**Background**
Shopping centres, hotels and winter parks want a moving greeter at the entrance. The product is an animatronic snowman about 2 m tall, with hat, scarf and mittens. It waves one raised arm and turns its head. We build about 12 a year, each to order for a single customer. It is a middle-priced product: it must look finished close up, but cost is watched.

**Goals**
- Wave through at least 25°, at least 20 times a minute.
- Turn the head at least 15° to each side.
- Run all day, unattended, among children.
- Let two people roll it over level floors and park it.
- Let a technician reach fuses and remove either motor on site without cutting the skin.

**Constraints**
- While moving, it stays within 1.9 m of width and 2.3 m of height.
- Mass is at most 85 kg.
- Visitors lean on the belly and pull either mitten with 200 N, and pull the scarf with 100 N. The figure must neither break nor fall. Some venues allow holes in the floor; others don't.
- A hand held against a moving mitten or the hat feels at most 150 N. No finger may be caught between hard faces at the neck.
- It stands indoors, under porches and outdoors in rain and frost.
- A separate control box, not part of this job, supplies 12 V and up to 180 W. Nothing above 12 V enters the figure. The box needs a signal when each movement is at its rest position.
- We are a small workshop for display figures. We have no laminating bay, and any tool must pay for itself at a dozen figures a year.

# The design

**What visitors do to it**

1. **The mittens set the strength.** The raised mitten's tip is 0.68 m from the shoulder, so 200 N there makes 137 N m. That is nine times what a small 12 V gearmotor gives, so a visitor's load must bypass the drive. I also assume that someone pulls the tip of the hat sideways with 200 N: at 0.57 m from the neck's axis that is 114 N m.

2. **A steel frame carries, and the skin only covers.** A self-supporting shell would need thick laminate, which we can't make. The spine, legs and shoulder bar are 40 × 40 × 2 tube in S235. A level 200 N at the raised mitten, 1.14 m above the hip bar, puts 228 N m into the spine: 228,000 / 3,470 mm³ = 66 MPa. Both arms are Ø25 × 2 tube; at the root the worst stress is about 136,000 / 770 = 177 MPa, below the 235 MPa yield.

**Staying upright**

3. **A 600 × 740 base on four castors, with anchor lugs.** It runs 440 mm behind the legs, because people lean on the belly. I estimate 75 kg, centred 30 mm toward the waving arm and 23 mm behind the legs. With the rear wheels swung in, a push 0.8 m up tips it backward at 735 × 0.322 / 0.8 = 296 N. Sideways the track is only 480 mm: 735 × 0.21 / 0.8 = 193 N at best, and less with the arm out or the rear wheels turned inward. A level pull on the raised mitten tips it at 735 × 0.21 / 1.62 = 95 N.
 - Ballast would have to add 170 N m, or about 70 kg at the middle: far over the mass limit.
 - A track wide enough, about 940 mm, would stick out past the 848 mm body and trip people.
 - So each castor pad has a lug with a Ø14 hole for an M12 floor stud. A 200 N pull on the mitten then loads each far stud with 200 × 1.62 / 0.396 / 2 = 0.4 kN. Where drilling is forbidden, the lugs must be bolted to a loose plywood floor plate, 1.2 m square with bevelled edges and centred on the legs: 735 × 0.57 = 419 N m holds against 324. Its thickness is to be worked out, and its mass comes on top of the figure's.

**Moving without hurting anyone**

4. **Crank and rocker on both axes.** A motor straight on the shaft would have to reverse at each end, and would feel the full slip torque of any overload device. A crank turns one way, and its length fixes the swing: 25 mm on a 100 mm rocker gives 29°; 35 mm on 100 gives ±20.5° at the head. The arm motor's 25 rpm gives 25 waves a minute. The neck's 30 rpm motor is slowed to about 10.

5. **Each rocker drives through a friction torque limiter.** It slips either way and stores nothing, so a pulled mitten doesn't spring back. The arm's is set to 25 N m and the head's to 12. Through the cranks the motors feel 25 × 0.25 = 6.3 and 12 × 0.38 = 4.6 N m, against ratings of 15 and 9.

6. **Buffers stop the shafts, not the rockers.** Two horns on the arm's block meet buffers 48 mm from the shaft, 2.5° beyond the swing. With 200 N down on the palm, after the limiter's share, one buffer takes about 1.7 kN; on the very tip 2.3 kN. The bent arm cover should take off about 0.3 kN. But the crank keeps turning, and whenever it swings the rocker toward the buffer, the limiter adds its 25 N m, and the arm's weight 7: 2.9 kN from the palm, and (137 + 25 + 7) / 0.048 = 3.5 kN from the tip. Rubber buffers that fit between the bearing blocks, Ø30 × 15, are rated for 2 kN only. All four buffers are therefore polyurethane of 95 Shore A, in the same size but rated for 4 kN. The head's stop lever works at 78 mm: with its limiter pushing along, (114 + 12) / 0.078 = 1.6 kN.

7. **The wave lies outward of the upright pose.** Centred on that pose, it would bring the thumb to the hat's brim.

8. **Housed bearings.** The arm's Ø20 C45 shaft runs in two UCP204 blocks 80 mm apart; a fore-and-aft push at the mitten loads each with 137 / 0.08 = 1.7 kN. The head stands on a Ø25 S355 spindle in two UCF205 units 104 mm apart, so its motor carries no weight. Spring pins hold the housings once set.

**Closing the two joints**

9. **A soft shoulder.** A hard arm would need an open gap at the body. Instead a 2 mm silicone skin on a foam lining, 14 mm together, is bonded to body and collar. I estimate 13 N m from the drive at the outer end, half the limiter's setting. A thicker or harder cover would use up that margin.

10. **A 25 mm gap at the neck.** The head's hard floor stays 25 mm above the scarf's deck, so a finger isn't caught at the rim. A soft foam skirt fills the gap to 2 mm, and a 15 mm lip behind it sheds rain. Nothing rubs.
 - Formed in the deck, the lip would leave 10 mm between hard faces. It is therefore a strip of soft foam rubber, stuck on round the deck's hole.
 - The heads of the head's screws are 6.6 mm high, and over the deck would leave 18 mm. They sit 160 mm from the axis, 29 mm from the hole's edge.
 - The four arms of the head's plate reach on to 240 mm, and are bonded to the shell. If the hat's rod took nothing, 200 N at the hat's tip, 0.55 m up, would pull on the far arm with 110 / 0.4 = 275 N. On the 3,000 mm² outside its screws that is 0.09 MPa, where elastic polyurethane holds about 1.

**A large skin for twelve figures**

11. **Vacuum-formed ABS for the large shells.** Printing an 848 mm body would mean many blocks and seams. The body's two halves share one tool, and each stops 12 mm short of the widest section, for draft. A formed collar can't turn under, so its lower edge is a routed ring; the hat's underside is made likewise.

12. **Sintered PA12 for small sculpted pieces:** feet, mittens, right arm, scarf tail, buttons and face. They need no tools.

13. **A rod cage under the body.** Four Ø6 hoops, eight ribs and twelve Ø8 spokes hold the 3 mm shell, which is bedded on the hoops in polyurethane.

**Power and access**

14. **One sealed socket at the rear.** The harness runs between two rails and up the right leg to a fuse board beside the spine. Motors and switches stay on the frame, so no wire crosses a moving joint. A cam on each crank presses a microswitch, which reports the rest position. At rated load the motors draw 10 and 5 A: 15 × 12 = 180 W. The arm's alone would start with 42 A, so the control box, which isn't part of this job, must limit them to 10 and 5 A, which still gives about twice the torque that the limiters let through. It must also run the neck's motor at a third of its speed.

15. **A 300 × 350 hatch in the back** opens to fuses, plugs and the arm's drive. For the neck's motor, the head comes off by one set screw behind a plug in the collar. The motor's screws are then undone through the Ø380 deck hole.

**Making**
- Frame tubes: sawn, vented where welded shut, MIG-welded, painted.
- Plates: laser-cut; most are tapped in the flat.
- Hoops, ribs and arm tubes: rolled or bent.
- Shafts and hubs: turned; welded hubs are reamed and broached after welding.
- Shells: formed, trimmed, drilled in jigs, sprayed.
- Arm skin, lining and neck skirt: moulded in simple tools.
- Bought: motors, limiters, bearings, rod ends, buffers, castors, switches.

**Assembly**
1. Weld and paint base, armature and head cage.
2. Set both limiters on the bench; build up the neck and shoulder with their bearings.
3. Fit motors, cranks, links, switches and board; run the bare frame.
4. Close the body halves round the cage; add hem, collar, lip and arms, with the left arm at mid-stroke for its cover; then scarf tail, buttons and feet.
5. Build head and hat; lower them onto the spindle.
6. Bolt the figure to its base with eight M10 bolts, and fit socket and hatch.

**Check against the brief**
- Wave 29° at 25 a minute; head ±20.5°: met.
- Width in motion about 1.7 m, height 2.06 m: met.
- Mass: the first allowance was 66 kg and the pieces add up to about 75. Met by estimate without the floor plate, to be weighed. Only 10 kg are left for the plate, and in steel even 3 mm would weigh 34. Hence the plywood: at 700 kg/m³, 9 mm weighs about 9 kg. That makes 84 of 85 kg, too close to call before weighing, and whether 9 mm is stiff enough is to be worked out.
- 200 N on the belly from the front: stability met. The shell spans 415 mm between two hoops, so its give is to be tested.
- 200 N on a mitten: tubes met for a single pull, and the arm's buffer too, with 3.5 of 4 kN at the tip. Fatigue at the arms' welded roots isn't shown: it is to be worked out before release, and the tube made thicker if it falls short. This buffer, the 5 mm cap that joins the right arm to its bar, and the printed mittens are to be tested.
- Not falling: **missed standing free** for side loads and mitten pulls; it needs anchors or the floor plate. Outdoors, where wind can tip it too, it needs the anchors.
- 100 N on the scarf: bonded to body and collar, to be tested. Sideways at its top, the free-standing figure tips at 735 × 0.21 / 1.28 = 121 N at best. With the arm out and the rear wheels inward that is too little to rely on before weighing, so here too it needs anchors or plate.
- 200 N on the hat's tip, my own assumption: the buffer bears it, with 1.6 of 4 kN; the hat itself, and the shell's hold on its plate, are to be tested.
- Trapped hand: at the cuff (25 + 7 from weight) / 0.38 = 84 N; at the brim 12 / 0.365 = 33 N. Met by calculation, to be checked with a spring balance.
- Neck: 25 mm between hard faces over the whole deck, and 29 mm from its edge to the head's screws. Skirt and lip are soft: met as drawn. But 25 mm is the least that ISO 13854 allows for a finger, so each figure's gap must be gauged all round and set with the shims under the head's hub.
- 12 V and rest signals: met. 180 W: met at rated load, with nothing to spare. Starting stays open until the buyer confirms the control box's limits of 10 and 5 A.
- Fuses and the neck's motor without cutting skin: met; the motor, 204 × 106 × 112 mm with its shaft, leaves by the hatch's clear 240 × 290. The arm's motor is unscrewed through the hatch, but must be turned and passed under its plate to come out: to be tested. The arm's shaft and bearings do need the skin cut free at its root.
- All-day running, rain and frost: to be tested, above all the fold in the armpit.
- Rolling and parking: four castors rated 200 kg each under about 75 kg, the rear two braked. Met.
- Cost: not costed. Nor is it shown that the forming tools and moulds pay for themselves at twelve a year: both need quotes before release.

**A snowman that can still topple**

The model that follows has no floor plate. Where the floor can't be drilled, the need not to fall is missed until the plate's thickness is worked out and the figure is weighed. That holds up the figures for such floors only.

design.py (build123d, millimetres) builds the pieces and their assembly, and ends with product, the parts list, where each made piece names the folder of its shop programs. Its other words: bodies: what moves as one, the first standing still; joins: how the copies of a body hold; joints: a tree, each at 0 in the pose drawn; loops: pins that close a linkage; followers: pushed along until they touch; rolls: how it runs on the floor; cables: drawn only; order: each copy with the way it comes from, and how far; show: about six seconds of the product at work; along: threaded on before the wire is fixed; in_place: wound, tied or threaded where it sits; yearly: how many are made in a year; spec: the ratings, loads, sizes and flows of such a product; drives: what moves each axis; tools: tool points with their payload. Part 1 of 3:

FILE: design.py
import math
from functools import cache

from build123d import *


# The figure looks to -y, and its left is +x.

# ================================================================ sizes of the skin
SKIN = 3
GLUE = 0.1  # bond lines are drawn this thin; the shop dresses each to 0.5 or more for a gap-filling adhesive
TRIM = 0.08  # a formed shell is trimmed this far short of its seam, for the adhesive
SINK = 12  # a formed half stops this far short of its widest section, for draft
TOOL_BELOW = 6  # a forming tool runs on this far past the trim line

# Body: an egg (radius, height), flattened from front to back
EGG = [(0, 245), (160, 280), (270, 353), (329, 420), (388, 520), (413, 600), (424, 700), (423, 800), (412, 890), (386, 990), (343, 1090), (295, 1170), (250, 1230), (200, 1280), (115, 1335), (0, 1358)]
BODY_DEPTH = 0.9  # depth over width
BODY_BOTTOM, BODY_TOP = 252, 1169  # where the belly plate and the collar take over
BELLY_PLATE, DRAIN_GAP = (66, 52), 3  # keeps fingers out, and drains round the centre post
RIGHT_NOTCH, NOTCH_DEPTH = (1025, 1100), 22  # way for the right arm's tube
# heights and depth of the opening under the left arm's skin, which passes the whole shoulder, and of the limiter's notch behind it
SHOULDER_WAY = [((1018, 1190), 64), ((1050, 1120), 98)]
STRIP_T, BODY_STRIP_W, BODY_STRIP_Z = 2, 40, (390, 980)  # lines each side seam between foot and arm
HATCH_W, HATCH_H, HATCH_R, HATCH_Z, HATCH_GAP = 300, 350, 40, 800, 1
HATCH_LAP, HATCH_SEAT, SEAT_T, INSERT_D, INSERT_L = 16, 30, 5, 6, 6
GASKET_AT, GASKET_W, GASKET_FREE, GASKET_T = 20, 8, 3, 2  # inboard of the screws; the hatch squeezes it by a third
HATCH_SCREWS = [(s * x, HATCH_Z + s * z) for s in (-1, 1) for x, z in ((137, -100), (137, 100), (0, 162))]
BUTTON_D, BUTTON_H = 130, 15
BUTTON_Z = [638 + 170 * k for k in range(3)]
BUTTON_SEAT = (480, 930)  # radii of its hollow back, across and upright
PEG_D, PEG_L = 16, 9  # pegs of buttons, eyes and nose

# Scarf
COLLAR = [(328, 1159), (324, 1182), (312, 1209), (290, 1246), (268, 1277), (250, 1300)]
COLLAR_DEPTH, COLLAR_EDGE, DECK_Z = 0.87, 12, 1277
# The head's shell stands a finger's safe gap over deck and tail. A skirt of soft foam under it closes that gap, and runs round a lip that sheds rain.
NECK_GAP, SKIRT_GAP, SKIRT_HOLE, SKIRT_DRAFT, SKIRT_EDGE = 25, 2, 432, 5, 4
LIP, LIP_R, DECK_HOLE = 15, 206, 380  # the lip is a soft strip of square section; every screw of the neck's drive lies under the hole
HEM_Z, HEM_OUT, HEM_EDGE = 1165, 326, 5
HEM_T, HEM_LAP, HEM_STEP, HEM_HOLE = 12, 6, 321.5, 282  # the collar laps a step on it, and the body stands in a rebate under it
# the tail: (height, from and to in degrees from the front, height above the egg)
TAIL = [(676, 37, 66, 20), (710, 37, 68, 22), (760, 36, 71, 22), (825, 36, 72, 22), (900, 37, 71, 23), (975, 38, 69, 25), (1040, 38, 69, 28), (1100, 37, 68, 35), (1160, 34, 68, 46), (1218, 30, 69, 59), (1275, 27, 70, 69)]
TAIL_TURN, TAIL_HOLLOW = 52, 1140
LOBES, LOBE_END = 3, 26
GROOVES = [(0, 1.4), (5, 1.4), (11, 1.4), (19, 1.4), (30, 1.4), (45, 1.25), (65, 0.45), (90, 0.2), (122, 0), (165, 0)]  # between the lobes: from the end, and depth over the tail's thickness

# Head and hat share a frame at the head's centre, tipped back and to the left
HEAD_AT, HAT_BACK, HAT_SIDE = (0, 14, 1497), 20, 5
HAT_FRAME = Pos(HEAD_AT) * Rot(0, HAT_SIDE, 0) * Rot(-HAT_BACK, 0, 0)
HEAD_R, HEAD_DEPTH, HEAD_EDGE, HEAD_RIM = 338, 0.89, 8, 22
HEAD_DRAFT, HEAD_SKIN = 3, 2.8
HEAD_FLOOR = DECK_Z + NECK_GAP
HEAD_VENT_AT = (0, -150)  # head and hat are bonded shut, and breathe and drain through this hole in the floor: inside the lip, ahead of the neck's drive
EYE_D, EYE_H, EYE_X, EYE_Z = 64, 12, 63, 1538
NOSE_D, NOSE_PROUD, NOSE_Z = 126, 28, 1444
BRIM = [(305, -12), (344, 8), (360, 24), (365, 44), (360, 80), (346, 120), (326, 146), (296, 160), (250, 166)]
BRIM_DEPTH, BRIM_RING, BRIM_UNDER = 0.925, 355, 14
BRIM_T, BRIM_STEP, BRIM_HOLE = 12, 349.5, 330  # the hat laps a step on its ring, and the head stands in a rebate under it
HAT_FOOT = BRIM_UNDER + SKIN
# strips that line the hat's seam on the right, over the top and on the left: (x from, x to), (z from, z to)
HAT_STRIP_W, HAT_STRIPS = 30, [((-400, -40), (30, 700)), ((-38, 420), (500, 700)), ((200, 420), (30, 480))]
# the crown: its outer and inner outline (x, z) and its half depth
CROWN = [(-322, 100, 318, 100, 278), (-296, 200, 288, 190, 256), (-257, 300, 270, 265, 226), (-195, 400, 266, 322, 190), (-110, 490, 278, 360, 152), (0, 570, 300, 388, 120),
         (120, 612, 326, 407, 95), (240, 619, 358, 424, 74), (340, 590, 395, 438, 55), (425, 543, 432, 446, 39), (480, 498, 462, 444, 26), (516, 464, 492, 430, 19)]
HAT_TIP = 484
POMPOM_D, POMPOM_AT = 118, (514, 0, 428)

# Arms: a frame at each wrist, z toward the mitten and x toward the thumb
LEFT_WRIST, LEFT_ANGLE, LEFT_LEAN = (525, -19, 1360), 56, 4  # from +x upward, and leaning forward
RIGHT_WRIST, RIGHT_ANGLE, RIGHT_LEAN = (-548, -54, 868), 225, 10
# (z, x from, x to, half depth, forward)
LEFT_ARM = [(-565, -232, 139, 102, 0), (-460, -171, 130, 97, 0), (-385, -141, 123, 93, 0), (-300, -121, 115, 89, 0), (-205, -107, 105, 84, 0), (-95, -93, 92, 79, 0), (-25, -86, 85, 75, 0), (35, -80, 79, 72, 0)]
RIGHT_ARM = [(-440, 0, 150, 90, 45), (-380, -56, 150, 98, 42), (-325, -85, 146, 102, 38), (-250, -100, 135, 100, 28), (-160, -101, 115, 92, 16), (-70, -93, 89, 80, 5), (-10, -85, 80, 73, 0), (35, -79, 75, 68, 0)]
ARM_SKIN, ROOT_LAP, ROOT_T = 2, 18, 1.5  # silicone skin of the left arm, and the flange by which it is bonded to body and collar
SLEEVE_WALL = 14  # skin and foam lining together, thin enough for the drive to bend; the lining runs from the cuff right down onto the body
LEFT_PALM = [(0, -10), (72, 15), (109, 70), (136, 110), (173, 142), (185, 169), (169, 191), (137, 201), (109, 211), (96, 247), (78, 280), (48, 303), (12, 309), (-26, 297), (-59, 263), (-81, 221), (-84, 172), (-74, 113), (-70, 61), (-54, 12)]
RIGHT_PALM = [(0, -5), (58, 15), (79, 62), (98, 99), (137, 123), (156, 156), (145, 183), (116, 195), (90, 210), (85, 245), (74, 279), (45, 299), (8, 309), (-32, 306), (-63, 286), (-86, 249), (-91, 200), (-90, 145), (-88, 80), (-60, 20)]
PALM_AT, PALM_H, PALM_OVAL = (10, 150), 72, (95, 160)
CUFF_W, CUFF_DEEP, CUFF_L, CUFF_EDGE = 208, 180, 66, 20
LEFT_CUFF, RIGHT_CUFF = Pos(10, 0, 0), Pos(-3, 0, 2) * Rot(0, 13, 0)
LEFT_BLEND = [(48, -90, 110, 86, 0), (64, -81, 109, 79, 0), (82, -72, 110, 69, 0), (112, -62, 114, 62, 0)]  # the left cuff flows into its palm
# Play round loop and tube in a mitten's sheath. The left is placed by its tube; the right by its arm, and foam fills the play
LEFT_PLAY, RIGHT_PLAY = (1, 0.2), (10, 10)

# Feet
FOOT_W, FOOT_H, FOOT_Z = 360, 256, 288
FOOT_L = 400
FOOT_LIE = 45  # a foot is drawn as it lies in the printer, across the chamber's diagonal

# ================================================================ sizes of the steelwork
THIN, MID, THICK = 5, 8, 10  # plate
CLEAR = {3: 3.4, 5: 5.5, 6: 6.6, 8: 9, 10: 11}  # clearance holes
FIT, LEAD_IN = 0.02, 1  # play of a shaft in its bore, and its chamfer

# Base and casters
BASE_W = 600
# The base runs on 440 behind the legs. Standing free, the figure bears a lean of 290 N on the belly, but only 180 N from its side and 95 N at the raised mitten:
# it must be anchored wherever visitors or wind reach it. Indoors, where drilling is forbidden, the lugs must be bolted to a floor plate, which is still to be worked out.
BASE_L, BASE_Y = 740, 70  # its length and its middle
RAIL_W, RAIL_H, RAIL_WALL, RAIL_GAP = 30, 50, 1.5, 60
LEG_X = BASE_W / 2 - RAIL_W - RAIL_GAP / 2  # casters, legs and feet stand over the gap between two rails
WHEEL_D, WHEEL_W, CASTER_H = 100, 45, 124
CASTER_L, CASTER_W, CASTER_PLATE, CASTER_HOLES = 114, 100, 5, (84, 76)
FORK_IN, FORK_T, AXLE_D, TRAIL, RACE_D, RACE_H = 50, 4, 10, 38, 64, 10
PEDAL = [(-58, -19), (-76, -21), (-110, -29)]  # brake pedals on the rear casters
CASTER_Y = [BASE_Y + s * (BASE_L - CASTER_L) / 2 for s in (-1, 1)]
PAD_W, PAD_HOLE = 2 * RAIL_W + RAIL_GAP, 56
# Each pad has an anchor lug on its inner side, clear of foot and caster. The base is rolled over four flush M12 drop-in anchors;
# a stud 180 long goes down through each lug into its anchor, and a nut under and over the lug locks it. These belong to the site.
ANCHOR_D, ANCHOR_AT, LUG_W = 14, 84, 42
BASE_UNDER = CASTER_H + THICK
BASE_TOP = BASE_UNDER + RAIL_H
STRAP_W, FOOT_PLATE, FOOT_BOLTS, FOOT_HOLE = 34, (80, 120), (30, 90), 20

# Armature
TUBE, TUBE_WALL = 40, 2  # square tube, of which only the centre post shows
VENT = 4  # in every tube that is welded shut
HIP_Z = 460
SHOULDER_Z, BAR_LEFT, BAR_RIGHT = 1085, 225, -250
ARM_TUBE, ARM_WALL, ARM_BEND, ARM_END = 25, 2, 75, 200
ROD, SPOKE = 6, 8
LOOP_W, LOOP_FROM, LOOP_LAP, LOOP_TIP, LOOP_BEND = 84, -95, 50, 265, 12  # mitten loop
HOOPS = [(420, 315, 274), (590, 398, 350), (1005, 370, 322), (1156, 293, 253)]  # height, half width, half depth; 2 to 5 inside the skin
HOOP_TURN, WELD_GAP = 35, 1  # a hoop's side arcs span this each way, and its ends stand this far apart
RIB_TURNS, RIB_BELLY, RIB_PAST = (30, 65), 800, 6
HEAD_PLATE_D, HEAD_SPIDER, HEAD_HOOP = 120, (480, 44), (1385, 300, 255)  # head cage; the shell hangs on the plate's four arms, which reach out to its wall
HEAD_SCREW_AT = (160, 13)  # along each arm, a finger's safe gap inside the deck's hole, and beside its rib
HEAD_KNEE, HEAD_BROW, HEAD_RIB_TOP, RIB_LAP, RIB_BEND = 205, (215, 1590), 1650, 24, 30
HAT_ROD, HAT_ROD_BEND, HAT_ROD_RISE = 10, 60, 1760
HAT_ROD_WAY = [(60, 0, 430), (215, 0, 525), (400, 0, 510), (540, 0, 422)]

# ================================================================ sizes of the drives
# Both axes are crank and rocker. Levels are measured from the face of the plate that carries the motor.
LEVER_L, LEVER_W, LEVER_TAPER, LEVER_LEVEL = 100, 26, 55, 50
ARM_CRANK, ARM_LINK, ARM_STOP = 25, 270, 17  # swings the arm 14.5 degrees each way
ARM_POSE = -14.3  # from mid-stroke: it stands at the inner end of its wave, and comes no nearer to the hat
NECK_CRANK, NECK_LINK, NECK_STOP = 35, 110, 25  # turns the head 20.5 degrees each way
# Each rocker drives its shaft through a friction torque limiter, which slips either way and stores nothing. The buffers stop the shaft, not the rocker:
# they take a visitor's load past the worm, and the crank's next turn slips the axis back into its swing against them.
ARM_SLIP, NECK_SLIP = 25, 12
LIMITER_D, LIMITER_L, LIMITER_SEAT, LIMITER_FLANGE, LIMITER_TAB = 62, 40, 40, 11, (6, 2)
LINING_T, RING_T, DISC_T, DISC_H, LIMITER_NUT = 3.2, 3, 1.5, 2.6, (50, 6)  # its linings, pressure ring, disc spring as set, and nut
SPACER_D, SPACER_TOP, SPACER_H = 18, 14, 6
BUFFER_D, BUFFER_H, BUFFER_STUD, BUFFER_THREAD = 30, 15, 20, 8
ARM_BUFFER_AT, HORN, HORN_REACH = 48, 20, 62  # two horns of square bar on the arm's block meet buffers on the shoulder plate
NECK_BUFFER_AT, STOP_LEVER_L, TAB_W = 78, 88, 36  # a lever on the spindle meets buffers under the top plate
KEYS = {16: (5, 5, 3, 2.3), 20: (6, 6, 3.5, 2.8), 25: (8, 7, 4, 3.3)}  # DIN 6885 by shaft: width, height, depth in shaft and in hub
MOTOR_SHAFT, MOTOR_OUT, MOTOR_BOSS, MOTOR_KEY, MOTOR_KEY_AT = 16, 50, 24, 25, 29
# worm gearmotors: gearbox diameter and height, worm offset, can diameter and length, bolt circle, screw, and the angle of the first
ARM_MOTOR = dict(box=110, high=72, worm=42, can=76, long=140, circle=84, screw=8, first=0)
NECK_MOTOR = dict(box=88, high=58, worm=32, can=60, long=110, circle=72, screw=6, first=0)
MOTOR_THREAD = 14
CAM_LEVEL, CAM_T, CAM_R, CAM_LIFT, CAM_NOSE = 1.5, 10, 24, 5, 12
CAM_LEAD, CAM_SCREW, CAM_SCREW_L, CAM_HOLE = 60, 4, 16, 4.2  # a screw in the hub pins each cam this far ahead of its crank
SET_SCREW, SET_SCREW_L = 6, 6
# hubs: bore, outside, spigot and its length, whole length, set screw from the foot
CRANK_HUB = dict(bore=MOTOR_SHAFT, out=32, spigot=28, neck=THICK, long=LEVER_LEVEL + THICK - CAM_LEVEL, screw=MOTOR_KEY_AT - CAM_LEVEL)
NECK_HUB = dict(bore=25, out=45, spigot=40, neck=THICK, long=24, screw=7)
HEAD_HUB = dict(bore=25, out=45, spigot=40, neck=THIN, long=54, screw=7)
NECK_KEY, HEAD_KEY, SHOULDER_KEY, BLOCK = 63, 40, 32, 40
SHAFT_ENDS, BLOCK_PITCH, BEARING_PITCH = (-55, 100), 80, 104
SHAFT_SHIM, HEAD_SHIM, HEAD_SHIMS = (20, 28, 2), (25, 35, 1), 2  # DIN 988; more or fewer of the head's set its gap over the collar
PILLAR, PILLAR_X, PILLAR_SPIGOT, PILLAR_TAP = 24, 90, (16, 4), 22
SPINDLE_SHOULDER, SPINDLE_HOLE = 32, 50
# Each bearing housing is set on the bare frame, then drilled from its plate's holes for two spring pins.
PIN_D, PIN_L, UCP_PINS, UCF_PINS = 5, 20, (114, 12), 82
SHOULDER_PLATE, END_CAP, CORNER = (124, 134), 48, 10
# outlines and windows of the two motor plates and the neck's top plate, each in the frame of its drive
ARM_PLATE, ARM_WINDOWS = dict(column=100, top=75, band=116, end=411), [(93, -135, 50, 120), (215, -ARM_LINK, 82, 66), (348, -ARM_LINK, 64, 50)]
NECK_PLATE = [(-52, -110), (52, -110), (52, 25), (158, 25), (158, 105), (118, 165), (60, 165), (-52, 110)]
UPPER_PLATE = [(-85, -62), (-25, -108), (18, -108), (50, -52), (50, 52), (18, 108), (-25, 108), (-85, 62)]
PLATE_RIB = 40  # stands on edge along the arm motor's plate, against the link's pull

# UCP204 pillow block and UCF205 flange unit
UCP_H, UCP_L, UCP_W, UCP_BOLTS, UCP_FOOT, UCP_TOP, UCP_BODY, UCP_SLOT = 33.3, 127, 38, 95, 14, 65, 26, (18, 13)
UCF_SIDE, UCF_HUB, UCF_BOLTS, UCF_FOOT, UCF_HIGH, UCF_MID, UCF_HOLE = 95, 68, 70, 14, 27, 16, 12
UC204 = dict(bore=20, seat=47, long=31, short=12.7, outer=17, rim=28.2)
UC205 = dict(bore=25, seat=52, long=34.1, short=14.3, outer=17, rim=33.7)
GRUB_L, GRUB_END = 5, 5  # two M6 grub screws in each inner ring, 120 degrees apart
# M10 female rod end
BALL_D, BALL_W, EYE_OUT, EYE_W, ROD_END_L, ROD_END_THREAD, ROD_END_IN = 19.05, 14, 26, 10.5, 43, 20, 18
# V3 microswitch with roller lever
SWITCH, SWITCH_HOLES, SWITCH_HINGE, SWITCH_LEVER, SWITCH_ROLLER = (27.8, 15.9, 10.3), [(-11.1, 5.15), (11.1, -5.15)], (-11.5, 8.2), (25, 3.6), 4.8
SWITCH_FREE, SWITCH_SWING, SWITCH_PRESSED = 12.7, 12.6, 10.9  # degrees: it trips within 4 mm at the roller and bottoms at 5.6; the cam presses it 4.8

# Fuse board and socket
BOARD, BOARD_CORNER, BOARD_T, BOARD_HOLES, BOARD_SPACER, BOARD_X = (110, 80), 3, 1.6, (100, 70), 10, -80
# its keyed headers: the middle of each mouth on the board's edge, and the way that it faces
HEADERS = {"inlet": (0, -40, -90), "arm motor": (-55, -12, 180), "arm switch": (-55, 12, 180), "neck motor": (-10, 40, 90), "neck switch": (25, 40, 90)}
SOCKET_D, SOCKET_FLANGE, SOCKET_HOLES, SOCKET_T, SOCKET_BELL = 28, 41, 32, 3, 45  # size 28 flange socket
BRACKET_W, BRACKET_UP, BRACKET_IN = 60, 40, 20  # holds it over the rear rail, where a hand goes round the plug
HARNESS_D, MOTOR_LEAD, SWITCH_LEAD = 12, 8, 5
PLUG_HEAD, PLUG_L = 5, 13  # in the tops of the legs
GROMMET_AT, GROMMET_D, GROMMET_BORE, GROMMET_LIP = (-44, 140), 14, 8, 2  # for the switch lead through the neck motor's plate
TIE_W, TIE_T, TIE_Y, TIE_Z, RAIL_TIE_Y = 4.8, 1.3, 11, (605, 660, 975), 200

# ================================================================ places that follow from the sizes
SHOULDER_X = BAR_LEFT + THICK + UCP_H
BAR_TOP = SHOULDER_Z + TUBE / 2
NECK_Z = BAR_TOP + THIN
UPPER_Z = NECK_Z + BEARING_PITCH
UCF_TOP = UCF_MID - UC205["short"] + UC205["long"]
BLOCK_L = BLOCK_PITCH - 2 * (UC204["long"] - UC204["short"] + SHAFT_SHIM[2])
INNER_X = LEG_X - (RAIL_GAP + RAIL_W) / 2
SKIRT_AT = Pos(0, 0, HEAD_FLOOR - GLUE)
HEAD_PLATE_Z = HEAD_FLOOR + HEAD_SKIN
HEAD_HUB_Z = HEAD_PLATE_Z + THIN - HEAD_HUB["long"]
LINK_LEVEL = LEVER_LEVEL + THICK + SPACER_H + BALL_W / 2
LIMITER_LEVEL = LEVER_LEVEL - LINING_T - LIMITER_FLANGE
STOP_LEVEL = LIMITER_LEVEL + LIMITER_L
LIMITER_Y = TUBE / 2 + THIN + LIMITER_LEVEL
SHAFT_SPACER_L = LIMITER_Y - BLOCK_PITCH / 2 - UC204["short"]
LOW = (Align.CENTER, Align.CENTER, Align.MIN)
HIGH = (Align.CENTER, Align.CENTER, Align.MAX)
BACK, OVER = Rot(0, 0, 180), Rot(180, 0, 0)


def wrist_frame(at, angle, lean):
    a, lean = math.radians(angle), math.radians(lean)
    return Plane(at, (-math.sin(a), 0, math.cos(a)), (math.cos(a) * math.cos(lean), -math.sin(lean), math.sin(a) * math.cos(lean)))


LEFT_FRAME, RIGHT_FRAME = wrist_frame(LEFT_WRIST, LEFT_ANGLE, LEFT_LEAN), wrist_frame(RIGHT_WRIST, RIGHT_ANGLE, RIGHT_LEAN)
LEFT_ELBOW, RIGHT_ELBOW = (f.origin - f.z_dir * (f.origin.Y / f.z_dir.Y) for f in (LEFT_FRAME, RIGHT_FRAME))  # where each arm tube bends


def heading(a, b):
    return math.degrees(math.atan2(b.Y - a.Y, b.X - a.X))


class Drive:
    """The places of one crank and rocker. Its frame lies on the motor's plate, z along the rocker's axis and x along the rocker at mid-stroke."""

    def __init__(self, plane, side, crank, link, motor, motor_turn, pose=0):
        self.frame, self.axis, self.link, self.motor = plane.location, plane.z_dir, link, motor
        self.range = [round(s * math.degrees(math.asin(crank / LEVER_L)) - pose, 1) for s in (-1, 1)]
        self.rocker = self.frame * Pos(0, 0, LEVER_LEVEL) * Rot(0, 0, pose)
        centre, pin = Vector(math.sqrt(LEVER_L ** 2 - crank ** 2), side * link), Vector(LEVER_L, 0).rotate(Axis.Z, pose)
        far = (pin - centre).length
        turn = heading(centre, pin) - math.degrees(math.acos((far ** 2 + crank ** 2 - link ** 2) / (2 * far * crank)))
        crank_pin = centre + Vector(crank, 0).rotate(Axis.Z, turn)
        self.crank = self.frame * Pos(centre) * Rot(0, 0, turn)
        self.gearbox = self.frame * Pos(centre) * Pos(0, 0, -THIN) * Rot(0, 0, motor_turn)
        self.screws = [self.gearbox * Rot(0, 0, motor["first"] + 120 * k) * Pos(motor["circle"] / 2, 0, THIN) for k in range(3)]
        self.cam = self.crank * Rot(0, 0, CAM_LEAD)
        roller = Vector(SWITCH_HINGE) + Vector(SWITCH_LEVER).rotate(Axis.Z, SWITCH_FREE - SWITCH_PRESSED)
        self.switch = self.cam * Pos(CAM_R + CAM_LIFT + SWITCH_ROLLER / 2, 0) * Rot(0, 0, 90) * Pos(-roller)
        self.switch_screws = [self.switch * Pos(p) for p in SWITCH_HOLES]
        # the link's two eyes, at the crank and at the rocker, x toward the other one
        self.eyes = [self.frame * Pos(a.X, a.Y, LINK_LEVEL) * Rot(0, 0, heading(a, b)) for a, b in ((crank_pin, pin), (pin, crank_pin))]


ARM = Drive(Plane((SHOULDER_X, TUBE / 2 + THIN, SHOULDER_Z), (-1, 0, 0), (0, 1, 0)), -1, ARM_CRANK, ARM_LINK, ARM_MOTOR, -90, ARM_POSE)
NECK = Drive(Plane((0, 0, NECK_Z), (0, 1, 0), (0, 0, 1)), 1, NECK_CRANK, NECK_LINK, NECK_MOTOR, 90)
ARM_HEADING = math.degrees(math.atan2(LEFT_ELBOW.Z - SHOULDER_Z, LEFT_ELBOW.X - SHOULDER_X))
SHAFT_AT = Pos(SHOULDER_X, 0, SHOULDER_Z) * Rot(0, 180 - ARM_HEADING, 0) * Rot(-90, 0, 0)  # z along the shoulder shaft, x toward its keys and away from the arm
SPINDLE_AT = NECK.frame  # x toward its keys, at the rear
BOARD_AT = Location(Plane((BOARD_X, TUBE / 2 + THIN + BOARD_SPACER, SHOULDER_Z - ARM_LINK), (-1, 0, 0), (0, 1, 0)))
SOCKET_AT = Location(Plane((-LEG_X, BASE_Y + BASE_L / 2 - BRACKET_IN, BASE_TOP + BRACKET_UP), (1, 0, 0), (0, -1, 0)))


def grid(x, y):
    return [(i * x / 2, j * y / 2) for i in (-1, 1) for j in (-1, 1)]


# ================================================================ the sculpted bodies that the skin is cut from
def profile(points):
    """A smooth rising outline; one that starts on the axis is closed at both poles."""
    return Edge.make_spline([Vector(r, 0, z) for r, z in points], None if points[0][0] else [Vector(1, 0, 0), Vector(-1, 0, 0)])


def flattened(solid, x, y, z=1):
    return solid.transform_geometry(Matrix([[x, 0, 0, 0], [0, y, 0, 0], [0, 0, z, 0]]))


def oval(points, depth, wall=0):
    """The outline (radius, height) turned about z and flattened in y; with wall, the room inside."""
    outline, widest = profile(points), max(r for r, z in points)
    line = [(p.X - wall * t.Z, p.Z + wall * t.X) for p, t in ((outline @ (k / 40), outline % (k / 40)) for k in range(41))]
    with BuildPart() as turned:
        with BuildSketch(Plane.YZ):
            with BuildLine():
                if points[0][0]:
                    Spline(*line)
                    Polyline(line[0], (0, line[0][1]), (0, line[-1][1]), line[-1])
                else:
                    Spline(*line, tangents=[(1, 0), (-1, 0)])
                    Line(line[0], line[-1])
            make_face()
        revolve(axis=Axis.Z)
    return flattened(turned.part.solid(), 1, (depth * widest - wall) / (widest - wall))


def ring(points, parts=2):
    """A smooth closed section through the points, drawn in parts."""
    step, loop = len(points) // parts, points * 3
    ways = [((loop[k + 1] - loop[k - 1]) * 8 - loop[k + 2] + loop[k - 2]) / 12 for k in range(0, len(points) + 1, step)]
    return Wire([Edge.make_spline(loop[k * step:(k + 1) * step + 1], ways[k:k + 2], parameters=list(range(step + 1)), scale=False) for k in range(parts)])


def between(rows, count):
    """count rows at even steps on a smooth curve through the given ones."""
    out, ends = [], [[2 * a - b for a, b in zip(rows[0], rows[1])], *rows, [2 * a - b for a, b in zip(rows[-1], rows[-2])]]
    for k in range(count):
        s = k * (len(rows) - 1) / (count - 1)
        i = min(int(s), len(rows) - 2)
        t = s - i
        out.append([b + t * (c - a + t * (2 * a - 5 * b + 4 * c - d + t * (3 * (b - c) + d - a))) / 2 for a, b, c, d in zip(*ends[i:i + 4])])
    return out


def around(count):
    return [(math.cos(2 * math.pi * k / count), math.sin(2 * math.pi * k / count)) for k in range(count)]


def box(x=(-1000, 1000), y=(-1000, 1000), z=(-1000, 2200)):
    return Solid.make_box(x[1] - x[0], y[1] - y[0], z[1] - z[0], Plane((x[0], y[0], z[0])))


@cache
def egg_front(wall=0):
    """The front of the body, a little past its seam."""
    return (Pos(0, SINK, 0) * oval(EGG, BODY_DEPTH, wall) & box(y=(-1000, TOOL_BELOW))).solid()


@cache
def egg(wall=0):
    front = (egg_front(wall) & box(y=(-1000, 0))).solid()
    return front + front.mirror(Plane.XZ)


@cache
def egg_radii():
    return [(p.Z, p.X) for p in profile(EGG).positions([k / 600 for k in range(601)])]


def egg_r(z):
    (z0, r0), (z1, r1) = next(pair for pair in zip(egg_radii(), egg_radii()[1:]) if pair[1][0] >= z)
    return r0 + (r1 - r0) * (z - z0) / (z1 - z0)


def on_egg(z, turn, above=0):
    """A point of the body's front, turn degrees from the middle toward +x."""
    r, a = egg_r(z), math.radians(turn)
    return Vector((r + above) * math.sin(a), SINK - (BODY_DEPTH * r + above) * math.cos(a), z)


def seat_on(solid, x, z):
    """Where a line from the front meets solid, with z along its normal and y upward."""
    point, normal = min(solid.find_intersection_points(Axis((x, -1000, z), (0, 1, 0))), key=lambda hit: hit[0].Y)
    return Location(Plane(point, Vector(0, 0, 1).cross(normal), normal))


@cache
def collar_body(wall=0):
    with BuildPart() as collar:
        add(oval(COLLAR, COLLAR_DEPTH, wall))
        split(bisect_by=Plane.XY.offset(DECK_Z - wall), keep=Keep.BOTTOM)
        fillet(collar.faces().sort_by(Axis.Z)[-1].edges(), COLLAR_EDGE - wall)
    return collar.part.solid()


@cache
def torso(grow=GLUE / 2):
    """Body and collar with their bond line: what arms and scarf tail are fitted to."""
    return egg(-grow), (collar_body(-grow) & box(z=(HEM_Z - grow - GLUE / 2, 2000))).solid()


@cache
def head_body(wall=0, level=HEAD_FLOOR, edge=HEAD_EDGE):
    """A flattened ball with a level floor, running out in a cone of draft toward the brim; in the hat's frame."""
    r, lean = HEAD_R - wall, math.radians(HEAD_DRAFT)
    touch = (r * math.cos(lean), -r * math.sin(lean))
    top, depth, floor = HEAD_RIM + TOOL_BELOW, (HEAD_DEPTH * HEAD_R - wall) / r, Plane(HAT_FRAME.inverse() * Pos(0, 0, level + wall))
    with BuildPart() as ball:
        with BuildSketch(Plane.YZ):
            with BuildLine():
                RadiusArc((0, -r), touch, -r)
                Polyline(touch, (touch[0] + (top - touch[1]) * math.tan(lean), top), (0, top), (0, -r))
            make_face()
        revolve(axis=Axis.Z)
        (x, y, z), (u, v, w) = floor.origin, floor.z_dir
        split(bisect_by=Plane((x, y / depth, z), z_dir=(u, v * depth, w)))
        fillet(ball.faces().filter_by(GeomType.PLANE).sort_by(Axis.Z)[0].edges(), edge - wall)
    return flattened(ball.part.solid(), 1, depth)


def head_room(wall=0):
    """The head, chin up."""
    return OVER * head_body(wall)


@cache
def crown_front(wall=0):
    """The front of the hat's bent cone, a little past its seam."""
    net = []
    for x0, z0, x1, z1, deep in between(CROWN, 34):
        sink = TOOL_BELOW + deep / 40
        net.append([Vector((x0 + x1) / 2 + (x1 - x0) / 2 * c, sink - (deep + sink) * s, (z0 + z1) / 2 + (z1 - z0) / 2 * c) for c, s in around(32)])
    rings = []
    for i, row in enumerate(net):
        before, after = net[max(i - 1, 0)], net[min(i + 1, len(net) - 1)]
        points = [p + (row[(j + 1) % 32] - row[j - 1]).cross(after[j] - before[j]).normalized() * wall for j, p in enumerate(row)]
        if i in (0, len(net) - 1):
            points = [p.project_to_plane(Plane(row[0], z_dir=(row[8] - row[24]).cross(row[0] - row[16]))) for p in points]
        rings.append(ring(points, 4))
    return (Solid.make_loft(rings) & box(y=(-1000, TOOL_BELOW))).solid()


@cache
def hat_front(wall=0):
    brim = Pos(0, SINK, 0) * oval(BRIM, BRIM_DEPTH, wall) & box(y=(-1000, TOOL_BELOW))
    return brim.solid() + crown_front(wall)


def arm_body(rows, wall=0):
    """An arm in its wrist's frame; the room inside runs out at both ends."""
    rows = [(rows[0][0] - bool(wall), *rows[0][1:]), *rows[1:-1], (rows[-1][0] + (1 if wall > 0 else -wall), *rows[-1][1:])]
    return Solid.make_loft([ring([Vector((x0 + x1) / 2 + ((x1 - x0) / 2 - wall) * c, ahead + (deep - wall) * s, z) for c, s in around(16)]) for z, x0, x1, deep, ahead in rows])


def palm_body(outline, wall=0):
    """A pillow: the mitten's outline in the middle, shrinking and rounding toward palm and back."""
    x, z = PALM_AT
    rings = []
    for degrees in (-86, -72, -56, -38, -19, 0, 19, 38, 56, 72, 86):
        c, s = math.cos(math.radians(degrees)), math.sin(math.radians(degrees))
        points = []
        for px, pz in outline:
            far, a = math.hypot(px - x, pz - z), math.atan2(pz - z, px - x)
            plain = 1 / math.hypot(math.cos(a) / PALM_OVAL[0], math.sin(a) / PALM_OVAL[1])
            r = (far + (plain - far) * s ** 4 - 1.3 * wall) * c
            points.append(Vector(x + r * math.cos(a), (PALM_H - wall) * s, z + r * math.sin(a)))
        rings.append(ring(points))
    return Solid.make_loft(rings)


def cuff_body(place, wall=0):
    with BuildPart() as cuff:
        with BuildSketch(Plane.XY.offset(wall)):
            Ellipse(CUFF_W / 2 - wall, CUFF_DEEP / 2 - wall)
        extrude(amount=CUFF_L - 2 * wall)
        fillet(cuff.faces().filter_by(Plane.XY).edges(), CUFF_EDGE - wall)
    return place * cuff.part.solid()


def foot_body(wall=0):
    ball = Solid.make_sphere(100).rotate(Axis.Z, 180)
    return Pos(LEG_X, 0, FOOT_Z) * flattened(ball, *((size / 2 - wall) / 100 for size in (FOOT_W, FOOT_L, FOOT_H)))


def tail_body(wall=0):
    """A band over the egg, whose lower end falls away into rounded lobes."""
    low, high = TAIL[0][0], TAIL_HOLLOW if wall else TAIL[-1][0]
    table = between(TAIL, 601)
    rows = [(low + rise, groove) for rise, groove in GROOVES if groove < 1 or not wall]
    rows += [(rows[-1][0] + (high - rows[-1][0]) * k / 9, 0) for k in range(1, 10)]
    rings = []
    for z, groove in rows:
        _, a0, a1, proud = min(table, key=lambda row: abs(row[0] - z))
        a0, a1 = a0 + wall / 6, a1 - wall / 6
        end = math.sqrt(1 - (1 - min((z - low) / LOBE_END, 1)) ** 2)
        corner = max(1.4 - (z - low) / LOBE_END, 0)
        points = []
        for k in range(37):
            s = k / 36
            side = (1 - abs(2 * s - 1) ** 14) ** 0.6
            valley = math.cos(LOBES * math.pi * s) ** 6 * (groove if 0.5 < LOBES * s < LOBES - 0.5 else corner)
            points.append(on_egg(z, a0 + (a1 - a0) * s, (proud + 6) * end * side * (1 - valley) - 6 - wall))
        back = [on_egg(z, a1 + (a0 - a1) * s, -under - wall) for s, under in ((0.01, 20), (0.08, 32), (0.25, 36), (0.5, 36), (0.75, 36), (0.92, 32), (0.99, 20))]
        rings.append(Wire([Edge.make_spline(points, parameters=list(range(len(points)))), Edge.make_spline(points[-1:] + back + points[:1])]))
    return Solid.make_loft(rings)


def lens(r, depth):
    """A level section of two formed halves, each of which stops short of its widest."""
    with BuildSketch() as outline:
        for y, mode in ((SINK, Mode.ADD), (-SINK, Mode.INTERSECT)):
            with Locations((0, y)):
                Ellipse(r, r * depth, mode=mode)
    return outline.sketch


def hatch_window(grow):
    """The hatch's outline, grown all round, as a prism through the shell."""
    with BuildPart() as window:
        with BuildSketch(Plane.XZ.offset(200)):
            with Locations((0, HATCH_Z)):
                RectangleRounded(HATCH_W + 2 * grow, HATCH_H + 2 * grow, HATCH_R + grow)
        extrude(amount=250)
    return window.part.solid()


@cache
def hatch_seats():
    return [seat_on(egg_front(), x, z) for x, z in HATCH_SCREWS]


@cache
def button_seats():
    return [seat_on(egg_front(), 0, z) for z in BUTTON_Z]


@cache
def face_seats():
    """The right eye, the left eye and the nose."""
    return [seat_on(HAT_FRAME * head_body(), x, z) for x, z in ((-EYE_X, EYE_Z), (EYE_X, EYE_Z), (0, NOSE_Z))]


@cache
def plug_seat():
    """On the collar's back, in line with the head's set screw."""
    return BACK * seat_on(collar_body(), 0, HEAD_HUB_Z + HEAD_HUB["screw"])


def head_screws(z):
    return [Rot(0, 0, 45 + 90 * k) * Pos(HEAD_SCREW_AT[0], s * HEAD_SCREW_AT[1], z) for k in range(4) for s in (-1, 1)]


# ================================================================ pieces of the skin
def body_notches(side):
    """Notches in the seam for the legs and the arm tubes: (x from, x to), depth, (z from, z to). side is 1 in front and -1 behind."""
    legs = [((s * LEG_X - TUBE / 2 - 1, s * LEG_X + TUBE / 2 + 1), TUBE / 2 + FIT, (280, 380)) for s in (-1, 1)]
    arms = [(-side, RIGHT_NOTCH, NOTCH_DEPTH)] + [(side, *way) for way in SHOULDER_WAY[:1 if side > 0 else 2]]
    return legs + [(sorted((s * 260, s * 390)), depth, z) for s, z, depth in arms]


def body_half(side):
    with BuildPart() as half:
        add(egg_front())
        add(box(y=(-1000, -TRIM), z=(BODY_BOTTOM, BODY_TOP - TRIM)), mode=Mode.INTERSECT)
        add(egg_front(SKIN), mode=Mode.SUBTRACT)
        for x, depth, z in body_notches(side):
            add(box(x, (-depth, 1), z), mode=Mode.SUBTRACT)
        if side > 0:
            with Locations(*button_seats()):
                Cylinder(PEG_D / 2, 4 * SKIN, mode=Mode.SUBTRACT)
        else:
            add(hatch_window(0), mode=Mode.SUBTRACT)
    return half.part


def make_body_front():
    return body_half(1)


def make_body_back():
    """Drawn facing forward like the front, whose forming tool it shares."""
    return body_half(-1)


def seam_strip(front, width, x, z):
    """Follows the inside of two formed halves across their seam. It is bonded to the front, and guides the back home."""
    with BuildPart() as strip:
        add(front(SKIN + GLUE) & box(x, (-width / 2, 0), z))
        add(front(SKIN + GLUE + STRIP_T), mode=Mode.SUBTRACT)
        mirror(about=Plane.XZ)
    return strip.part


def make_body_strip():
    return seam_strip(egg_front, BODY_STRIP_W, (0, 1000), BODY_STRIP_Z)


def make_belly_plate():
    with BuildPart() as cover:
        with BuildSketch():
            Ellipse(*BELLY_PLATE)
            RectangleRounded(TUBE + 2 * DRAIN_GAP, TUBE + 2 * DRAIN_GAP, 2 * TUBE_WALL + DRAIN_GAP, mode=Mode.SUBTRACT)
        extrude(amount=SKIN)
    return cover.part


def make_hatch():
    with BuildPart() as hatch:
        add(egg_front() & hatch_window(-HATCH_GAP))
        add(egg_front(SKIN), mode=Mode.SUBTRACT)
        with Locations(*hatch_seats()):
            Cylinder(CLEAR[5] / 2, 4 * SKIN, mode=Mode.SUBTRACT)
    return hatch.part


def make_hatch_flange():
    """Bonded inside the opening; carries the gasket, and six blind bosses that the hatch is screwed down on."""
    floor = SKIN + GASKET_T
    with BuildPart() as flange:
        add(egg_front(SKIN + GLUE) & hatch_window(HATCH_LAP))
        add(egg_front(floor + SEAT_T), mode=Mode.SUBTRACT)
        add(hatch_window(0) - egg_front(floor), mode=Mode.SUBTRACT)
        add(hatch_window(-HATCH_SEAT), mode=Mode.SUBTRACT)
        with Locations(*[seat * Pos(0, 0, -SKIN - GLUE / 2) for seat in hatch_seats()]):
            Cylinder(INSERT_D, INSERT_L + SEAT_T, align=HIGH)
            Cylinder(INSERT_D / 2, INSERT_L + 2, align=HIGH, mode=Mode.SUBTRACT)
    return flange.part


def make_hatch_gasket():
    with BuildPart() as gasket:
        add(egg_front(SKIN + GASKET_T - GASKET_FREE) & hatch_window(-GASKET_AT))
        add(egg_front(SKIN + GASKET_T), mode=Mode.SUBTRACT)
        add(hatch_window(-GASKET_AT - GASKET_W), mode=Mode.SUBTRACT)
    return gasket.part


def dome(d, h, base):
    """A low dome with a rounded rim, standing on z = base."""
    with BuildPart() as cap:
        with BuildSketch(Plane.XZ):
            with BuildLine():
                Spline((d / 2, base), (0.42 * d, base + 0.5 * (h - base)), (0, h), tangents=[(-0.3, 1), (-1, 0)])
                Polyline((0, h), (0, base), (d / 2, base))
            make_face()
        revolve(axis=Axis.Z)
    return cap.part


def peg(top):
    """A peg with a lead-in, from PEG_L under the skin up to top."""
    with BuildPart() as pin:
        with Locations((0, 0, -PEG_L)):
            Cylinder(PEG_D / 2 - GLUE, PEG_L + top, align=LOW)
        chamfer(pin.edges().sort_by(Axis.Z)[0], 0.8)
    return pin.part


def make_button():
    across, upright = BUTTON_SEAT
    with BuildPart() as belly:
        with BuildSketch(Plane.XZ):
            with Locations((0, GLUE - across)):
                Circle(across)
            with Locations((0, -10)):
                Rectangle(2 * BUTTON_D, 40, mode=Mode.INTERSECT)
        revolve(axis=Axis((0, 0, GLUE - upright), (1, 0, 0)))
    with BuildPart() as button:
        add(dome(BUTTON_D + 2, BUTTON_H, -6))
        add(belly.part, mode=Mode.SUBTRACT)
        with BuildSketch(Plane.XY.offset(-6)):  # cored from behind, round a hub
            Circle(0.33 * BUTTON_D)
            Circle(1.5 * PEG_D, mode=Mode.SUBTRACT)
        extrude(amount=6 + BUTTON_H / 3, mode=Mode.SUBTRACT)
        add(peg(2))
    return button.part


def make_eye():
    with BuildPart() as eye:
        add(dome(EYE_D, EYE_H, -2))
        with Locations((0, 0, GLUE - HEAD_R / HEAD_DEPTH)):
            Sphere(HEAD_R / HEAD_DEPTH, rotation=(90, 0, 0), mode=Mode.SUBTRACT)
        add(peg(2))
    return eye.part


def make_nose():
    with BuildPart() as nose:
        with Locations((0, 0, NOSE_PROUD)):
            Sphere(NOSE_D / 2)
            Sphere(NOSE_D / 2 - SKIN, mode=Mode.SUBTRACT)
        with Locations((0, 0, -2)):
            Cylinder(0.8 * PEG_D, NOSE_PROUD + NOSE_D / 2, align=LOW)
        add(face_seats()[2].inverse() * HAT_FRAME * head_body(-GLUE), mode=Mode.SUBTRACT)
        add(peg(2))
    return nose.part


def make_collar():
    with BuildPart() as collar:
        add(collar_body())
        add(box(z=(HEM_Z + HEM_T - HEM_LAP + TRIM, 2000)), mode=Mode.INTERSECT)
        add(collar_body(SKIN), mode=Mode.SUBTRACT)
        with Locations((0, 0, DECK_Z)):
            Cylinder(DECK_HOLE / 2, 4 * SKIN, mode=Mode.SUBTRACT)
        with Locations(plug_seat()):
            Cylinder(GROMMET_D / 2, 4 * SKIN, mode=Mode.SUBTRACT)
    return collar.part


def make_neck_lip():
    """A strip of soft foam rubber, laid in a ring round the deck's hole with its ends butted. It stands on z = 0."""
    with BuildPart() as lip:
        Cylinder(LIP_R, LIP, align=LOW)
        Hole(LIP_R - LIP)
    return lip.part


def ellipse(r, depth):
    with BuildSketch() as outline:
        Ellipse(r, r * depth)
    return outline.sketch


def hem_outlines():
    """Its outside, the collar's step, the body's rebate and the hole."""
    return ellipse(HEM_OUT, COLLAR_DEPTH), ellipse(HEM_STEP, COLLAR_DEPTH), lens(egg_r(HEM_Z) + 2 * GLUE, BODY_DEPTH), ellipse(HEM_HOLE, COLLAR_DEPTH)


def make_collar_hem():
    """The collar's rounded lower edge, drawn with that edge up. A formed collar can't turn under."""
    outside, step, rebate, hole = hem_outlines()
    with BuildPart() as hem:
        extrude(Pos(0, 0, HEM_LAP) * outside, amount=HEM_T - HEM_LAP)
        fillet(hem.faces().sort_by(Axis.Z)[-1].edges(), HEM_EDGE)
        extrude(step, amount=HEM_LAP)
        extrude(Pos(0, 0, HEM_T) * rebate, amount=HEM_Z - BODY_TOP, mode=Mode.SUBTRACT)
        extrude(hole, amount=HEM_T, mode=Mode.SUBTRACT)
    return hem.part


def make_scarf_tail():
    """Drawn facing forward."""
    with BuildPart() as tail:
        add(Rot(0, 0, -TAIL_TURN) * tail_body())
        for room in (*torso(), tail_body(SKIN)):
            add(Rot(0, 0, -TAIL_TURN) * room, mode=Mode.SUBTRACT)
    return tail.part


def head_holes():
    """(place, diameter) in the head's own frame: pegs of eyes and nose, the hub, the screws and the vent."""
    holes = [(place, PEG_D) for place in face_seats()] + [(Pos(0, 0, HEAD_FLOOR), HEAD_HUB["out"] + 1)]
    holes += [(place, CLEAR[6]) for place in (*head_screws(HEAD_FLOOR), Pos(*HEAD_VENT_AT, HEAD_FLOOR))]
    return [((HAT_FRAME * OVER).inverse() * place, d) for place, d in holes]


def make_head():
    """Drawn chin up, as it is formed."""
    with BuildPart() as head:
        add(head_room())
        add(box(z=(TRIM - HEAD_RIM, 1000)), mode=Mode.INTERSECT)
        add(head_room(HEAD_SKIN), mode=Mode.SUBTRACT)
        for place, d in head_holes():
            with Locations(place):
                Cylinder(d / 2, 4 * SKIN, mode=Mode.SUBTRACT)
    return head.part


def make_neck_skirt():
    """Soft self-skinning foam that carries the chin on down to the scarf. It turns with the head, and gives way to a finger. It hangs from z = 0."""
    with BuildPart() as skirt:
        add(SKIRT_AT.inverse() * HAT_FRAME * head_body(0, DECK_Z + SKIRT_GAP, SKIRT_EDGE))
        split(bisect_by=Plane.XY, keep=Keep.BOTTOM)
        Cone(SKIRT_HOLE / 2, SKIRT_HOLE / 2 - NECK_GAP * math.tan(math.radians(SKIRT_DRAFT)), NECK_GAP, align=HIGH, mode=Mode.SUBTRACT)
    return skirt.part


def brim_outlines():
    """Its outside, the hat's step, the head's rebate and the hole."""
    lean = math.radians(HEAD_DRAFT)
    rim = HEAD_R / math.cos(lean) + HEAD_RIM * math.tan(lean)
    return lens(BRIM_RING, BRIM_DEPTH), lens(BRIM_STEP, BRIM_DEPTH), ellipse(rim + 2 * GLUE, HEAD_DEPTH), ellipse(BRIM_HOLE, HEAD_DEPTH)

def make_brim_ring():
    """The left half of the brim's underside; it bridges the hat's seam."""
    outside, step, rebate, hole = brim_outlines()
    with BuildPart() as half:
        extrude(outside, amount=HAT_FOOT - BRIM_UNDER)
        extrude(step, amount=BRIM_T)
        extrude(rebate, amount=HEAD_RIM - BRIM_UNDER, mode=Mode.SUBTRACT)
        extrude(hole, amount=BRIM_T, mode=Mode.SUBTRACT)
        split(bisect_by=Plane.YZ)
    return half.part


@cache
def make_hat_front():
    with BuildPart() as hat:
        add(hat_front())
        add(box((-1000, HAT_TIP), (-1000, -TRIM), (HAT_FOOT + TRIM, 1000)), mode=Mode.INTERSECT)
        add(hat_front(SKIN), mode=Mode.SUBTRACT)
    return hat.part


def make_hat_back():
    with BuildPart() as hat:
        add(mirror(make_hat_front(), Plane.XZ, mode=Mode.PRIVATE))
    return hat.part


def make_right_hat_strip():
    return seam_strip(hat_front, HAT_STRIP_W, *HAT_STRIPS[0])


def make_top_hat_strip():
    return seam_strip(hat_front, HAT_STRIP_W, *HAT_STRIPS[1])


def make_left_hat_strip():
    return seam_strip(hat_front, HAT_STRIP_W, *HAT_STRIPS[2])


def make_pompom():
    """In the hat's frame; it slides over the hat's tip and onto the hat rod."""
    end = Plane(HAT_ROD_WAY[-1], z_dir=Vector(HAT_ROD_WAY[-2]) - Vector(HAT_ROD_WAY[-1]))
    tip = (crown_front(-1.5 * GLUE) & box((430, HAT_TIP + 1), (-100, 0))).solid()
    with BuildPart() as pompom:
        with Locations(POMPOM_AT):
            Sphere(POMPOM_D / 2)
            Sphere(POMPOM_D / 2 - SKIN, mode=Mode.SUBTRACT)
        add(Solid.make_cylinder(HAT_ROD, 90, end.offset(-50)) & Pos(POMPOM_AT) * Solid.make_sphere(POMPOM_D / 2 - 1))
        add(Solid.make_cylinder(HAT_ROD / 2 + GLUE, 60, end), mode=Mode.SUBTRACT)
        add(tip + tip.mirror(Plane.XZ), mode=Mode.SUBTRACT)
    return pompom.part


def arm_skin(outside, rows, frame, wall):
    with BuildPart() as arm:
        add(outside)
        for room in torso():
            add(frame.location.inverse() * room, mode=Mode.SUBTRACT)
        add(arm_body(rows, wall), mode=Mode.SUBTRACT)
    return arm.part


@cache
def left_arm_body():
    """The left arm with the flange at its root."""
    with BuildPart() as arm:
        add(arm_body(LEFT_ARM))
        for body in torso(ROOT_T):
            add((LEFT_FRAME.location.inverse() * body) & arm_body(LEFT_ARM, -ROOT_LAP))
    return arm.part.solid()


def make_left_arm_skin():
    """Very soft white silicone, bonded at its root and all over the sleeve. It is fitted with the arm at mid-stroke: drawn taut toward the wrist, and trimmed there,
    57 mm underneath, so that the armpit folds only at the outer end of the wave. It is drawn as moulded"""
    return arm_skin(left_arm_body(), LEFT_ARM, LEFT_FRAME, ARM_SKIN)


@cache
def sleeve_body():
    return (arm_body(LEFT_ARM, ARM_SKIN + GLUE) & box(z=(-1000, LEFT_ARM[-1][0]))).solid()


def make_left_arm_sleeve():
    """Soft foam that lines the skin from end to end, and bends with it. It is bonded in the cuff and all over to the skin, whose flange keeps its root seated on body and collar."""
    return arm_skin(sleeve_body(), LEFT_ARM, LEFT_FRAME, SLEEVE_WALL)


def make_right_arm():
    return arm_skin(arm_body(RIGHT_ARM), RIGHT_ARM, RIGHT_FRAME, SKIN)


def sheath(outline, floor, play, wall, grow=0):
    """Round loop and tube, from the socket's floor to within wall of the mitten's tip"""
    flat, bore = (gap + grow for gap in play)
    with BuildPart() as prism:
        with BuildSketch(Plane.XY.offset(floor)):
            SlotOverall(LOOP_W + ROD + 2 * flat, ROD + 2 * flat)
            Circle(ARM_TUBE / 2 + bore)
        extrude(amount=LOOP_TIP + 2 * ARM_TUBE)
        add(palm_body(outline, wall), mode=Mode.INTERSECT)
    return prism.part


def mitten(outline, cuff, rows, play, blend=None):
    floor, bore = rows[-1][0] + GLUE, ARM_TUBE / 2 + play[1]
    outside, inside = (palm_body(outline, wall) + ([arm_body(blend, wall)] if blend else []) + cuff_body(cuff, wall) for wall in (0, SKIN))
    with BuildPart() as mitt:
        add(outside)
        add(inside, mode=Mode.SUBTRACT)
        add(arm_body(rows, -SKIN) & cuff_body(cuff, 1))  # the socket for the arm
        add(arm_body(rows, -GLUE), mode=Mode.SUBTRACT)
        add(sheath(outline, floor, play, SKIN / 2, SKIN))
        add(sheath(outline, floor, play, 2 * SKIN), mode=Mode.SUBTRACT)
        with Locations((0, 0, floor - LEAD_IN)):  # the tube's lead-in
            Cone(bore + 3 * LEAD_IN, bore - LEAD_IN, 4 * LEAD_IN, align=LOW, mode=Mode.SUBTRACT)
        with Locations(*[(x, y, floor) for x, y in grid(60, 56)]):  # ways out for the powder
            Cylinder(8, 4 * SKIN, mode=Mode.SUBTRACT)
    return mitt.part


def make_left_mitten():
    return mitten(LEFT_PALM, LEFT_CUFF, LEFT_ARM, LEFT_PLAY, LEFT_BLEND)


def make_right_mitten():
    return mitten(RIGHT_PALM, RIGHT_CUFF, RIGHT_ARM, RIGHT_PLAY)


def make_mitten_bedding():
    """Gunned into the right mitten's sheath; it rises round tube and loop wherever they lie."""
    with BuildPart() as bed:
        add(sheath(RIGHT_PALM, RIGHT_ARM[-1][0] + GLUE, RIGHT_PLAY, 2 * SKIN))
        Cylinder(ARM_TUBE / 2, ARM_END, align=LOW, mode=Mode.SUBTRACT)
        add(bent(loop_path(), ROD), mode=Mode.SUBTRACT)
    return bed.part


FOOT_FRAME = Pos(LEG_X, 0, FOOT_Z) * Rot(0, FOOT_LIE, 0)


def make_foot():
    lie = FOOT_FRAME.inverse()
    with BuildPart() as foot:
        add(lie * (foot_body() & box(z=(BASE_TOP, 1000))))
        add(lie * torso()[0], mode=Mode.SUBTRACT)
        add(lie * (foot_body(SKIN) & box(z=(BASE_TOP + SKIN, 1000))), mode=Mode.SUBTRACT)
        with Locations(lie * Pos(LEG_X, 0, BASE_TOP)):  # the sole fits round the foot plate
            Box(FOOT_PLATE[0] + 2 * GLUE, FOOT_PLATE[1] + 2 * GLUE, 4 * SKIN, mode=Mode.SUBTRACT)
    return foot.part


# ================================================================ base and armature
def square_tube(length, w=TUBE, h=TUBE, wall=TUBE_WALL, vent=True, mitred=False):
    """Along x, about its middle; the vent is in the underside, and mitres leave the +y side long."""
    with BuildPart() as tube:
        with BuildSketch(Plane.YZ):
            RectangleRounded(w, h, 2 * wall)
            RectangleRounded(w - 2 * wall, h - 2 * wall, wall, mode=Mode.SUBTRACT)
        extrude(amount=length / 2, both=True)
        if mitred:
            for s in (-1, 1):
                split(bisect_by=Plane((s * length / 2, w / 2, 0), z_dir=(-s, 1, 0)))
        if vent:
            with Locations((length / 4, 0, -h / 2)):
                Cylinder(VENT / 2, 4 * wall, mode=Mode.SUBTRACT)
    return tube.part


def make_base_rail():
    return square_tube(BASE_W, RAIL_W, RAIL_H, RAIL_WALL, mitred=True)


def make_side_rail():
    return square_tube(BASE_L, RAIL_W, RAIL_H, RAIL_WALL, mitred=True)


def make_inner_rail():
    return square_tube(BASE_L - 2 * RAIL_W, RAIL_W, RAIL_H, RAIL_WALL)


def make_cross_member():
    return square_tube(BASE_W - 2 * PAD_W)


def make_leg_post():
    """The right one is the harness's duct."""
    return square_tube(HIP_Z + TUBE / 2 - BASE_TOP - THICK, vent=False)


def make_hip_bar():
    return square_tube(2 * LEG_X - TUBE)


def make_centre_post():
    return square_tube(HIP_Z - TUBE / 2 - BASE_TOP, vent=False)


def make_spine():
    return square_tube(SHOULDER_Z - HIP_Z - TUBE)


def make_shoulder_bar():
    return square_tube(BAR_LEFT - BAR_RIGHT)


def plate(outline, thickness, holes=()):
    """A laser-cut plate on z = 0, with holes given as (diameter, places). Tapped holes are drawn at the thread's diameter."""
    with BuildPart() as flat:
        extrude(outline, amount=thickness)
        for d, places in holes:
            with Locations(*places):
                Hole(d / 2)
    return flat.part


def rounded(w, h, r=CORNER):
    with BuildSketch() as outline:
        RectangleRounded(w, h, r)
    return outline.sketch


def seen_in(frame, places):
    """Where the places lie on the plane of frame."""
    return [tuple((frame.inverse() * place).position)[:2] for place in places]


def make_caster_pad():
    """About the caster's middle, with the anchor lug toward +x."""
    with BuildSketch() as outline:
        RectangleRounded(PAD_W, CASTER_L, 3)
        SlotCenterPoint((ANCHOR_AT / 2, 0), (ANCHOR_AT, 0), LUG_W)
        fillet([v for v in outline.vertices() if abs(v.X - PAD_W / 2) < GLUE and abs(v.Y) < LUG_W], CORNER)
    return plate(outline.sketch, THICK, [(8, grid(*reversed(CASTER_HOLES))), (PAD_HOLE, [(0, 0)]), (ANCHOR_D, [(ANCHOR_AT, 0)])])


def make_foot_strap():
    return plate(rounded(RAIL_GAP, STRAP_W, 1), MID, [(CLEAR[10], [(s * FOOT_BOLTS[0] / 2, 0) for s in (-1, 1)])])


def make_foot_plate():
    return plate(rounded(*FOOT_PLATE, 5), THICK, [(10, grid(*FOOT_BOLTS)), (FOOT_HOLE, [(0, 0)])])


def make_socket_bracket():
    """About the socket, standing toward -y. The harness drops in through the slot, so that the socket stays wired."""
    with BuildSketch() as outline:
        with Locations((0, -BRACKET_UP)):
            Rectangle(BRACKET_W, BRACKET_UP + BRACKET_W / 2, align=(Align.CENTER, Align.MIN))
        fillet(outline.vertices().group_by(Axis.Y)[-1], CORNER)
        Circle(SOCKET_D / 2 + 0.5, mode=Mode.SUBTRACT)
        Rectangle(HARNESS_D + 2, BRACKET_W, align=(Align.CENTER, Align.MIN), mode=Mode.SUBTRACT)
    return plate(outline.sketch, THIN, [(3, grid(SOCKET_HOLES, SOCKET_HOLES))])


def make_end_cap():
    return plate(rounded(END_CAP, END_CAP, 5), THIN, [(2 * VENT, [(0, 0)])])


BLOCK_PINS = grid(BLOCK_PITCH + 2 * UCP_PINS[1], UCP_PINS[0])
FLANGE_PINS = [(s * UCF_PINS / 2, 0) for s in (-1, 1)]  # in the neck's frame


def make_shoulder_plate():
    return plate(rounded(*SHOULDER_PLATE), THICK, [(10, grid(BLOCK_PITCH, UCP_BOLTS)), (PIN_D, BLOCK_PINS), (BUFFER_THREAD, [(0, -ARM_BUFFER_AT), (0, ARM_BUFFER_AT)])])


def motor_holes(drive):
    """The gearmotor's pilot and screws, and the park switch's screws."""
    return [(MOTOR_BOSS + 0.4, seen_in(drive.frame, [drive.crank])), (CLEAR[drive.motor["screw"]], seen_in(drive.frame, drive.screws)), (3, seen_in(drive.frame, drive.switch_screws))]


def make_arm_motor_plate():
    """An L from the spine to the shoulder bar, which it braces; it carries the fuse board too."""
    left = UCP_H + THICK
    right, end, top = left + ARM_PLATE["column"], ARM_PLATE["end"], ARM_PLATE["top"]
    low, high = (-ARM_LINK + s * ARM_PLATE["band"] / 2 for s in (-1, 1))
    with BuildSketch() as outline:
        Polygon((left, low), (end, low), (end, high), (right, high), (right, top), (left, top), align=None)
        fillet(outline.vertices(), CORNER)
        for x, y, w, h in ARM_WINDOWS:
            with Locations((x, y)):
                RectangleRounded(w, h, CORNER, mode=Mode.SUBTRACT)
    return plate(outline.sketch, THIN, motor_holes(ARM) + [(3, seen_in(ARM.frame, [BOARD_AT * Pos(p) for p in grid(*BOARD_HOLES)]))])


def make_plate_rib():
    """Flat bar along z; it carries the shoulder plate on down to the arm motor."""
    with BuildPart() as rib:
        Box(THIN, PLATE_RIB, ARM_LINK + (ARM_PLATE["band"] - SHOULDER_PLATE[1]) / 2 - CORNER, align=HIGH)
    return rib.part


def bearing_holes():
    """Of both neck plates: the spindle, the bearing's bolts and pins, and the pillars' spigots."""
    return [(SPINDLE_HOLE, [(0, 0)]), (CLEAR[10], grid(UCF_BOLTS, UCF_BOLTS)), (PIN_D, FLANGE_PINS), (PILLAR_SPIGOT[0], [(0, -PILLAR_X), (0, PILLAR_X)])]
